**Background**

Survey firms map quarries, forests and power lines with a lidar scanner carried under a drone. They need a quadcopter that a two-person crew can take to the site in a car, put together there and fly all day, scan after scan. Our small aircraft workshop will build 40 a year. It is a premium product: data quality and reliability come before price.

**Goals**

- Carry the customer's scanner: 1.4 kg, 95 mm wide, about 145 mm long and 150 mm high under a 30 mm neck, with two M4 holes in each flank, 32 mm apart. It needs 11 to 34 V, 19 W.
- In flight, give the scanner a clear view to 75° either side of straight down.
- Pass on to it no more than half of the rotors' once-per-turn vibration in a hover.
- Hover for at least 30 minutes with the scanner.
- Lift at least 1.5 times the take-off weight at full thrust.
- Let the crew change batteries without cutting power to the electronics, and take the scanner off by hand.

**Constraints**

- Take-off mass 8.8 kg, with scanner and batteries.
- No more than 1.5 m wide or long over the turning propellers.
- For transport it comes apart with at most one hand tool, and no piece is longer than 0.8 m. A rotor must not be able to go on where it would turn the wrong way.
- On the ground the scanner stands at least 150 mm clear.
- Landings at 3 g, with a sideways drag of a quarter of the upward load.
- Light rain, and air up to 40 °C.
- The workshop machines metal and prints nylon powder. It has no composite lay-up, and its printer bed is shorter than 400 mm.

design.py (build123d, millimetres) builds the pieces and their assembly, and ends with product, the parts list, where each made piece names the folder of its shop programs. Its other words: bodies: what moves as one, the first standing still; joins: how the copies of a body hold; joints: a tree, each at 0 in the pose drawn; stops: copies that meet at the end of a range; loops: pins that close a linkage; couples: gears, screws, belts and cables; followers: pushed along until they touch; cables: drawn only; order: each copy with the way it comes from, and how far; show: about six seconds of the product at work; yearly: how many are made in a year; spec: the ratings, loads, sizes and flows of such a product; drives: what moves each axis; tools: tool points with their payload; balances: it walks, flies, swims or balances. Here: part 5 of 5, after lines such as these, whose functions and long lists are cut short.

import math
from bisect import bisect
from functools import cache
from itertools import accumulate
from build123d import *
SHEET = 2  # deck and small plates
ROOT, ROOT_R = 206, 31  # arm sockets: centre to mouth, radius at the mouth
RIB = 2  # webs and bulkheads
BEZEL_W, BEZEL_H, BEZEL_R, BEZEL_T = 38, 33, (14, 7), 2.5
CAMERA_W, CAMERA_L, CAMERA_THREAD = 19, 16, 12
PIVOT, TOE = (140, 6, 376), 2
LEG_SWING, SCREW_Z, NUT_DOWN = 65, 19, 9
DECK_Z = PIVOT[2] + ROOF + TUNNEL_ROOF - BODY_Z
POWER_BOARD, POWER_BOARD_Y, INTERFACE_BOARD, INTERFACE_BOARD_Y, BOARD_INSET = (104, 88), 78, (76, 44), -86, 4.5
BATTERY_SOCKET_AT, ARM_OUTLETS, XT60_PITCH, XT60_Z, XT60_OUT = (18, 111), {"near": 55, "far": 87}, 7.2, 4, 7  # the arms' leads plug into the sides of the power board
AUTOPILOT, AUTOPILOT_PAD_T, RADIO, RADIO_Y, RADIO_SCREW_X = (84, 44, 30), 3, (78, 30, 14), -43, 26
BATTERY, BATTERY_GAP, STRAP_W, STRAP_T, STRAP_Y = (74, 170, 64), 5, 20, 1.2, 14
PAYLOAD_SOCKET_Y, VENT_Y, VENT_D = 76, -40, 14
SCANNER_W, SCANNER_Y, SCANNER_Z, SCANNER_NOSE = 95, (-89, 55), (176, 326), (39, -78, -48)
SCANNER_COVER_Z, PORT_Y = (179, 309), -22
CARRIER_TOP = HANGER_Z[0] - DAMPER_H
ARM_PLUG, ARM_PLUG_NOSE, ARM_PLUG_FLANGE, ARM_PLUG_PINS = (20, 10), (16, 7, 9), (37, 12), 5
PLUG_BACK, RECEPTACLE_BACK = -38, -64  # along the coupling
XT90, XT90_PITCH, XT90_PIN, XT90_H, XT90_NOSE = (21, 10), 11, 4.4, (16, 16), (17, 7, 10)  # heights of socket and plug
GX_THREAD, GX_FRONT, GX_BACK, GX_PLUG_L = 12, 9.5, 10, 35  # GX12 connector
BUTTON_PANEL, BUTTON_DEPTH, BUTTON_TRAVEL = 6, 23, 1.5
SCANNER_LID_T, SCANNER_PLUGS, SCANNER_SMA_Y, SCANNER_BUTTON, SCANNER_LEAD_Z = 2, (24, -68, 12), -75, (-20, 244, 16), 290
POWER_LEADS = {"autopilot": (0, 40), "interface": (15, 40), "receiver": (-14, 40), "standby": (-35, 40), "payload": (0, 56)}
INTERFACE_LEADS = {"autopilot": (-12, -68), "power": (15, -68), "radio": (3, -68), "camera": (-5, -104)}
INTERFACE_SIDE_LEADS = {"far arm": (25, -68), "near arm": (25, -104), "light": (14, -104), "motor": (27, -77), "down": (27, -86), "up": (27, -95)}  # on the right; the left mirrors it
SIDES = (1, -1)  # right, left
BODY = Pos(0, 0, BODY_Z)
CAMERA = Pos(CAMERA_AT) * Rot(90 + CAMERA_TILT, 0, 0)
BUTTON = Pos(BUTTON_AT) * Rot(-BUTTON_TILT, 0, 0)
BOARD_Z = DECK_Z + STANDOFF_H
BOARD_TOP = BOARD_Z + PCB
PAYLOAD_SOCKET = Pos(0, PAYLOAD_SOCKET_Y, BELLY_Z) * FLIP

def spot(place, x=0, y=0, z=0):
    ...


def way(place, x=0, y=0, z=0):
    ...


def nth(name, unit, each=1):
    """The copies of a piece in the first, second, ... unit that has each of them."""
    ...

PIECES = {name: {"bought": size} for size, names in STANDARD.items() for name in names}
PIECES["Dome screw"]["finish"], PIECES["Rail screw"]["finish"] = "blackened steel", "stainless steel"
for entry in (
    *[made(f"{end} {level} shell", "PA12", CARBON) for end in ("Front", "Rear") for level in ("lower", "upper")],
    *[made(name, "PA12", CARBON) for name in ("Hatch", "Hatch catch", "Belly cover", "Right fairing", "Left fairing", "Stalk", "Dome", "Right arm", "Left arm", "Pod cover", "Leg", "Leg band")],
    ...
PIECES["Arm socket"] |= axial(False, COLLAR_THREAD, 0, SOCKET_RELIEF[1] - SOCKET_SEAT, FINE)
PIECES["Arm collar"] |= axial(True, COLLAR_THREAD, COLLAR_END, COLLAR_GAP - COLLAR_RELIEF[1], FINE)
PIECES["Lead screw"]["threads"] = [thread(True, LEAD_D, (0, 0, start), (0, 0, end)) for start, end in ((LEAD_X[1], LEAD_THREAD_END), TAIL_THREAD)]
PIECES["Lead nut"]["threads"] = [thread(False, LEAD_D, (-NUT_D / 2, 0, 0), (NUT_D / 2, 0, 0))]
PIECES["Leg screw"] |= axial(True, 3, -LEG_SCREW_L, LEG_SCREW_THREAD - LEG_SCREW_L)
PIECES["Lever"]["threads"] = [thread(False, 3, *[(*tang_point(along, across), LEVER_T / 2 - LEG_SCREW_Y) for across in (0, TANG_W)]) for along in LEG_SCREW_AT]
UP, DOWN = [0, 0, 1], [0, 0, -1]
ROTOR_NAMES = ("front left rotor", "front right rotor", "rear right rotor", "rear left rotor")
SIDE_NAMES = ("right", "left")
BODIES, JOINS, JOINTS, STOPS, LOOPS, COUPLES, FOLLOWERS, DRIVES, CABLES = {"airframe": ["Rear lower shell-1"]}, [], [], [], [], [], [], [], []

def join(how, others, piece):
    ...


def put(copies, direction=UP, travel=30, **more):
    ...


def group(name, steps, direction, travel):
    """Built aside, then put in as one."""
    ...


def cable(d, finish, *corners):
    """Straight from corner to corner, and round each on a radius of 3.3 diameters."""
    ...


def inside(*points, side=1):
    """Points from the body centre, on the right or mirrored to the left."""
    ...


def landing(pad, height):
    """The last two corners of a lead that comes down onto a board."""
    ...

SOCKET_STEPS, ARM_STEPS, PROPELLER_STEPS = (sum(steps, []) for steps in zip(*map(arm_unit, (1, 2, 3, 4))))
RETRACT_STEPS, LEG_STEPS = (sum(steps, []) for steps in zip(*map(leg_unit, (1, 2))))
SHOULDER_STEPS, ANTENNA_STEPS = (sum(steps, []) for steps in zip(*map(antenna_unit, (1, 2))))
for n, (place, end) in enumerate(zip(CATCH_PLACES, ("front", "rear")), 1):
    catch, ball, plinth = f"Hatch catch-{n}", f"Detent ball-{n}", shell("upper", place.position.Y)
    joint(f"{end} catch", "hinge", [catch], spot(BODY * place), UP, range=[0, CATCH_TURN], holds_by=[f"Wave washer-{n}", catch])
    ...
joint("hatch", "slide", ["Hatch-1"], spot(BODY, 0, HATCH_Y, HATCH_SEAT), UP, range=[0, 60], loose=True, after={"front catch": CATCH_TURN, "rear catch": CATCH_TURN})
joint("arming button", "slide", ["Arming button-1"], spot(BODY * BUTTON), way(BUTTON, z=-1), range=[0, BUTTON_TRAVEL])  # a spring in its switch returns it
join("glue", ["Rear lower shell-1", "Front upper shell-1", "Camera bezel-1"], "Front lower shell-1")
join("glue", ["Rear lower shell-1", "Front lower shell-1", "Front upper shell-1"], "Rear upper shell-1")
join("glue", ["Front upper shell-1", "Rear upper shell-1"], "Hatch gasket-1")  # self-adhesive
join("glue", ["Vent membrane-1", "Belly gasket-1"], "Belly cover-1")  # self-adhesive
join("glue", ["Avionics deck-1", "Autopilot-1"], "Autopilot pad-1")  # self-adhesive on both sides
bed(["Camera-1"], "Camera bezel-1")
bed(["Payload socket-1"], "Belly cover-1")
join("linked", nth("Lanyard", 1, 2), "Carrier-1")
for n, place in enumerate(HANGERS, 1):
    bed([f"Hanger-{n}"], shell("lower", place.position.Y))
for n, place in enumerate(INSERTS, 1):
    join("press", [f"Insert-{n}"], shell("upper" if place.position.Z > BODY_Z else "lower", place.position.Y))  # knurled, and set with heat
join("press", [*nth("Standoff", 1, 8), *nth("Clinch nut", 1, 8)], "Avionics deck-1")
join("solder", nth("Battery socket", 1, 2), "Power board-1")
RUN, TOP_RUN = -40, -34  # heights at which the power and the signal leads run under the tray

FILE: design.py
for n, side in enumerate(SIDES, 1):
    join("tie", [f"Battery-{n}", "Battery tray-1"], f"Battery strap-{n}")  # closed by hook and loop
    join("glue", [f"Battery pull-{n}"], f"Battery-{n}")
    join("press", [f"Battery plug-{n}"], f"Battery socket-{n}")  # held by its sprung contacts, and pulled by hand
    for k, colour in zip(SIDES, ("red rubber", "black rubber")):
        x, y = side * BATTERY_SOCKET_AT[0] + k * XT90_PITCH / 2, BATTERY_SOCKET_AT[1]
        cable(5, colour, *inside((x, BATTERY[1] / 2, 15), (x, y, 15), (x, y, BOARD_TOP + sum(XT90_H))))
    for end, name in zip(SIDES, ("far", "near")):
        axis = Rot(0, 0, 45 * end)
        arrive = lambda across, height, up=0: [spot(axis, ROOT + RECEPTACLE_BACK - 15, across, height), spot(axis, ROOT + RECEPTACLE_BACK - 15, across, up), spot(axis, ROOT + RECEPTACLE_BACK, across, up)]
        for k, colour in zip((side, -side), ("red rubber", "black rubber")):
            y, low, lane = ARM_OUTLETS[name] + k * XT60_PITCH / 2, BOARD_TOP + XT60_Z, 50.5 + 2.5 * k
            along = [(75 + 2.5 * k, y, low), (75 + 2.5 * k, 25, RUN), (lane, -10, RUN), (lane, -77, RUN)] if name == "near" else []
            cable(3.5, colour, *inside((POWER_BOARD[0] / 2 + XT60_OUT, y, low), *along, *arrive(3 * k, RUN if along else low, -end * k * ARM_PLUG_PINS), side=side))
        along = [(46, -45, TOP_RUN), (46, 75, TOP_RUN)] if name == "far" else []
        cable(2.5, "white rubber", *inside(*landing(INTERFACE_SIDE_LEADS[f"{name} arm"], TOP_RUN)[::-1], *along, *arrive(0, TOP_RUN), side=side))
autopilot_y, radio_top = [PIVOT[1] + end * AUTOPILOT[1] / 2 for end in SIDES], DECK_Z + SHEET + RADIO[2]
cable(3, "grey rubber", *inside((POWER_LEADS["autopilot"][0], autopilot_y[0], -43), *landing(POWER_LEADS["autopilot"], -43)))
cable(2, "red rubber", *inside((POWER_LEADS["standby"][0], autopilot_y[0], -48.5), *landing(POWER_LEADS["standby"], -48.5)))
cable(3, "grey rubber", *inside((INTERFACE_LEADS["autopilot"][0], autopilot_y[1], -38), *landing(INTERFACE_LEADS["autopilot"], -38)))
cable(2.5, "grey rubber", *inside((-26, autopilot_y[1], -38), (-26, -35, -38), (-26, -35, radio_top)))

cable(2.5, "red rubber", *inside((3, -46, radio_top), (3, -46, -39), *landing(INTERFACE_LEADS["radio"], -39)))
cable(3, "red rubber", *inside(*landing(POWER_LEADS["interface"], -45)[::-1], (45, 34, -45), (45, -40, -45), *landing(INTERFACE_LEADS["power"], -45)))
cable(3, "black rubber", spot(BODY * CAMERA, z=-BEZEL_T - RIB - CAMERA_L), spot(BODY * CAMERA, z=-35), *inside((7, -120, -31), (7, -36, -31), (7, -36, radio_top)))
cable(2, "red rubber", spot(BODY * CAMERA, -5, 0, -BEZEL_T - RIB - CAMERA_L), spot(BODY * CAMERA, -5, 0, -35), *inside(*landing(INTERFACE_LEADS["camera"], -40)))
cable(2.5, "yellow rubber", spot(BODY * BUTTON, z=-BUTTON_DEPTH), spot(BODY * BUTTON, z=-42), *inside((44, 128, -30), (44, 65, -30), (30, 45, -38), (30, autopilot_y[0], -38)))
cable(4, "black rubber", *inside((*POWER_LEADS["payload"], BOARD_Z), (*POWER_LEADS["payload"], BOARD_Z - 14)), spot(PAYLOAD_SOCKET, z=-GX_BACK - 10), spot(PAYLOAD_SOCKET, z=-GX_BACK))
cable(4, "black rubber", spot(PAYLOAD_SOCKET, z=GX_PLUG_L), (0, PAYLOAD_SOCKET_Y, 324), (0, PAYLOAD_SOCKET_Y + 15, 309), (0, PAYLOAD_SOCKET_Y + 15, SCANNER_LEAD_Z), (0, SCANNER_Y[1] + 8, SCANNER_LEAD_Z))

AFT, FORWARD, RIGHT, LEFT = [0, 1, 0], [0, -1, 0], [1, 0, 0], [-1, 0, 0]
ORDER = [
    put("Rear lower shell-1"), put("Front lower shell-1", FORWARD), put(nth("Insert", 1, 8), UP, 10), put(nth("Insert", 3, 4), DOWN),
    put("Camera bezel-1", way(CAMERA, z=1)), put("Camera-1", way(CAMERA, z=-1)), put("Camera lock ring-1", way(CAMERA, z=1)),
    *group("avionics", [
        put("Avionics deck-1"), put(nth("Clinch nut", 1, 8)), put(nth("Standoff", 1, 8), DOWN), put("Radio-1"), put(nth("Radio screw", 1, 2), DOWN), put("Autopilot pad-1"), put("Autopilot-1"),
        *group("power board", [put("Power board-1"), put(nth("Battery socket", 1, 2))], UP, 30), put("Interface board-1"), put(nth("Board screw", 1, 8)),
    ], UP, 90),
    put(nth("Deck screw", 1, 4)), *RETRACT_STEPS,
    *[step for n in (1, 2) for step in group(f"rail {n}", [
        put(f"Rail-{n}"), put(f"Hanger-{2 * n - 1}", FORWARD), put(f"Hanger-{2 * n}", AFT), put(f"Rail screw-{2 * n - 1}", FORWARD), put(f"Rail screw-{2 * n}", AFT),
    ], DOWN, 30)],
    put(nth("Hanger washer", 1, 4), UP, 120), put(nth("Hanger screw", 1, 4), UP, 120),
    *SOCKET_STEPS,
    *group("upper shell", [
        put("Rear upper shell-1"), put("Front upper shell-1", FORWARD), put(nth("Insert", 3, 6)), *SHOULDER_STEPS,
        put(["Arming switch-1", "Arming button-1"], way(BUTTON, z=1)), put("Arming switch nut-1", way(BUTTON, z=-1), 20), put("Hatch gasket-1"),
    ], UP, 60),
    *ANTENNA_STEPS,
    *group("belly cover", [put("Belly cover-1"), put("Belly gasket-1"), put("Vent membrane-1"), put("Payload socket-1"), put("Payload socket nut-1", DOWN)], DOWN, 30), put(nth("Belly screw", 1, 4), DOWN),
    *LEG_STEPS, *ARM_STEPS,
    *[put([*nth("Damper plate", n, 2), f"Damper rubber-{n}"], DOWN) for n in (1, 2, 3, 4)],
    *group("payload", [
        put(["Scanner housing-1", "Scanner cover-1", "Scanner lid-1", "Scanner bayonet-1", *nth("Scanner socket cap", 1, 2), "Laser window-1"]),
        put("Side plate-1", RIGHT), put(nth("Scanner screw", 1, 2), RIGHT), put("Side plate-2", LEFT), put(nth("Scanner screw", 2, 2), LEFT), put("Carrier-1"), put(nth("Carrier screw", 1, 4)),
    ], DOWN, 40),
    put(nth("Thumb nut washer", 1, 4), DOWN), put(nth("Thumb nut", 1, 4), DOWN), {"put": nth("Lanyard", 1, 2), "in_place": "opened"}, put("Payload plug-1", DOWN, 15), *PROPELLER_STEPS,
    *group("battery tray", [  # last, so that every socket under it can be reached through the hatch
        put("Battery tray-1"), *(put([f"Battery-{n}", f"Battery pull-{n}"]) for n in (1, 2)), {"put": nth("Battery strap", 1, 2), "in_place": "wound"},
    ], UP, 100),
    put(nth("Tray screw", 1, 4), UP, 80), put(nth("Battery plug", 1, 2), UP, 100), put("Hatch-1", UP, 50),
    *(put([f"Detent-{n}", f"Detent ball-{n}"]) for n in (1, 2)), put(nth("Wave washer", 1, 2)), put(nth("Hatch catch", 1, 2)), put(nth("Catch screw", 1, 2)),
]

LEGS_UP = {f"{side} leg": LEG_SWING for side in SIDE_NAMES}
product = {
    "name": "Survey quadcopter with lidar scanner",
    "yearly": 40,
    "pieces": PIECES,
    "bodies": BODIES,
    "joins": JOINS,  # screws in metal take medium threadlocker; those turned by hand have a wave washer or a drag ring
    "joints": JOINTS,
    "stops": STOPS,
    "loops": LOOPS,
    "couples": COUPLES,
    "followers": FOLLOWERS,
    "drives": DRIVES,
    "tools": [{"on": "Carrier-1", "at": [0, PORT_Y, CARRIER_TOP], "payload_kg": 1.4}],  # the scanner
    "balances": True,  # it flies
    # Rails
    #   22.2 V, 58 A hovering, 160 A at most: two 20 Ah packs, each with a 100 A fuse, through XT90 plugs and 10 AWG leads to the power board. About 47 minutes without the scanner, 37 with it
    #     the controllers' limits set that most: 80 A a pack at 19.5 V, and 67 A on fresh packs
    #     disarmed, each pack feeds through an ideal diode, and can be changed with the system live
    #     armed, a return transistor bridges each diode: the packs are straight in parallel, share the load and take the rotors' braking current
    #     a capacitor on the board keeps these on for 6 to 13 s after the arming signal drops, until the rotors have run down; a flat clamp holds spikes to 33 V, under the rating of all that hangs on the bus
    #     the autopilot reads each pack's voltage, and arms only with both in and within 0.3 V; if one drops out in flight, it holds the total to 85 A and lands
    #   5 V, 3 A: step-down converter behind a 2 A fuse of its own; autopilot and satellite receivers, and nothing else
    #   standby 5 V, 1 A: a second converter with its own fuse and lead, on the autopilot's second supply input, which takes over without a break
    #   12 V, 3 A: step-down converter behind a 3 A fuse of its own; retract motors, radio, camera and nose lights, each behind its own fuse on the interface board
    #   the scanner, 0.9 A: by a 2 A fuse and the belly socket, whose other four pins bring time pulse and raw fixes from the left receiver, and trigger and status to and from the autopilot
    # Loads
    #   rotor motors, 14 A hovering, 39 A at full thrust: 50 A controller in each arm's flank; 14 AWG pair from an XT60 socket on the power board, through the arm plug and the keel; three 14 AWG PTFE phase leads. No encoder: the controller senses the windings, and brakes on them
    #     each controller is set to 5,000 rpm, 45 A a phase (1.25 N m) and 39 A from the supply, so that a motor takes 760 W at full thrust, however full the packs; it stops braking above 26.5 V
    #   throttle signals: plain copper from the autopilot over the interface board to each arm plug; a controller lets its rotor coast when its signal stops
    #   retract motors, 0.6 A: a bridge each on the interface board, limited to 1 A; twin lead through the M8 plug in the pocket. No brake: the lead screw locks itself
    #   limit switches, two a leg: each cuts its direction at the bridge; twin leads through the same plug
    #   arming button: on the autopilot's safety input; on the ground it frees or cuts the throttle and retract outputs, which start cut; in flight only the pilot's motor stop does
    #   tip lights from the controllers, nose lights from the interface board; receivers to the autopilot through the stalks; whips and camera to the radio
    # The phase leads' grommets are sealed to sleeve and arm with neutral silicone. The leads to controllers, arm plugs and belly socket have 60 mm of slack; all are drawn straight
    "cables": CABLES,
    "order": ORDER,
    "show": [
        {"light": True, "move": dict.fromkeys(ROTOR_NAMES, 720), "seconds": 1},
        {"move": dict.fromkeys(ROTOR_NAMES, 6480) | LEGS_UP, "seconds": 4.2, "steady": True},
        {"move": dict.fromkeys(ROTOR_NAMES, 7920) | LEGS_UP, "seconds": 1, "steady": True},
    ],
    "spec": {
        "grams": 8800,
        "volts": 22.2,
        "loads": [
            *({"on": f"Motor base-{n}", "newtons": 43, "way": UP} for n in (1, 2, 3, 4)),  # full thrust at 5,000 rpm, 1.72 times the weight in all
            *({"on": f"Skid tee-{n}", "newtons": 152, "way": [0.25 * side, 0, 1]} for n, side in enumerate(SIDES, 1)),  # a landing at 3 g, 147 N a skid, with a drift that drags it outward by a quarter of that
        ],
    },
}
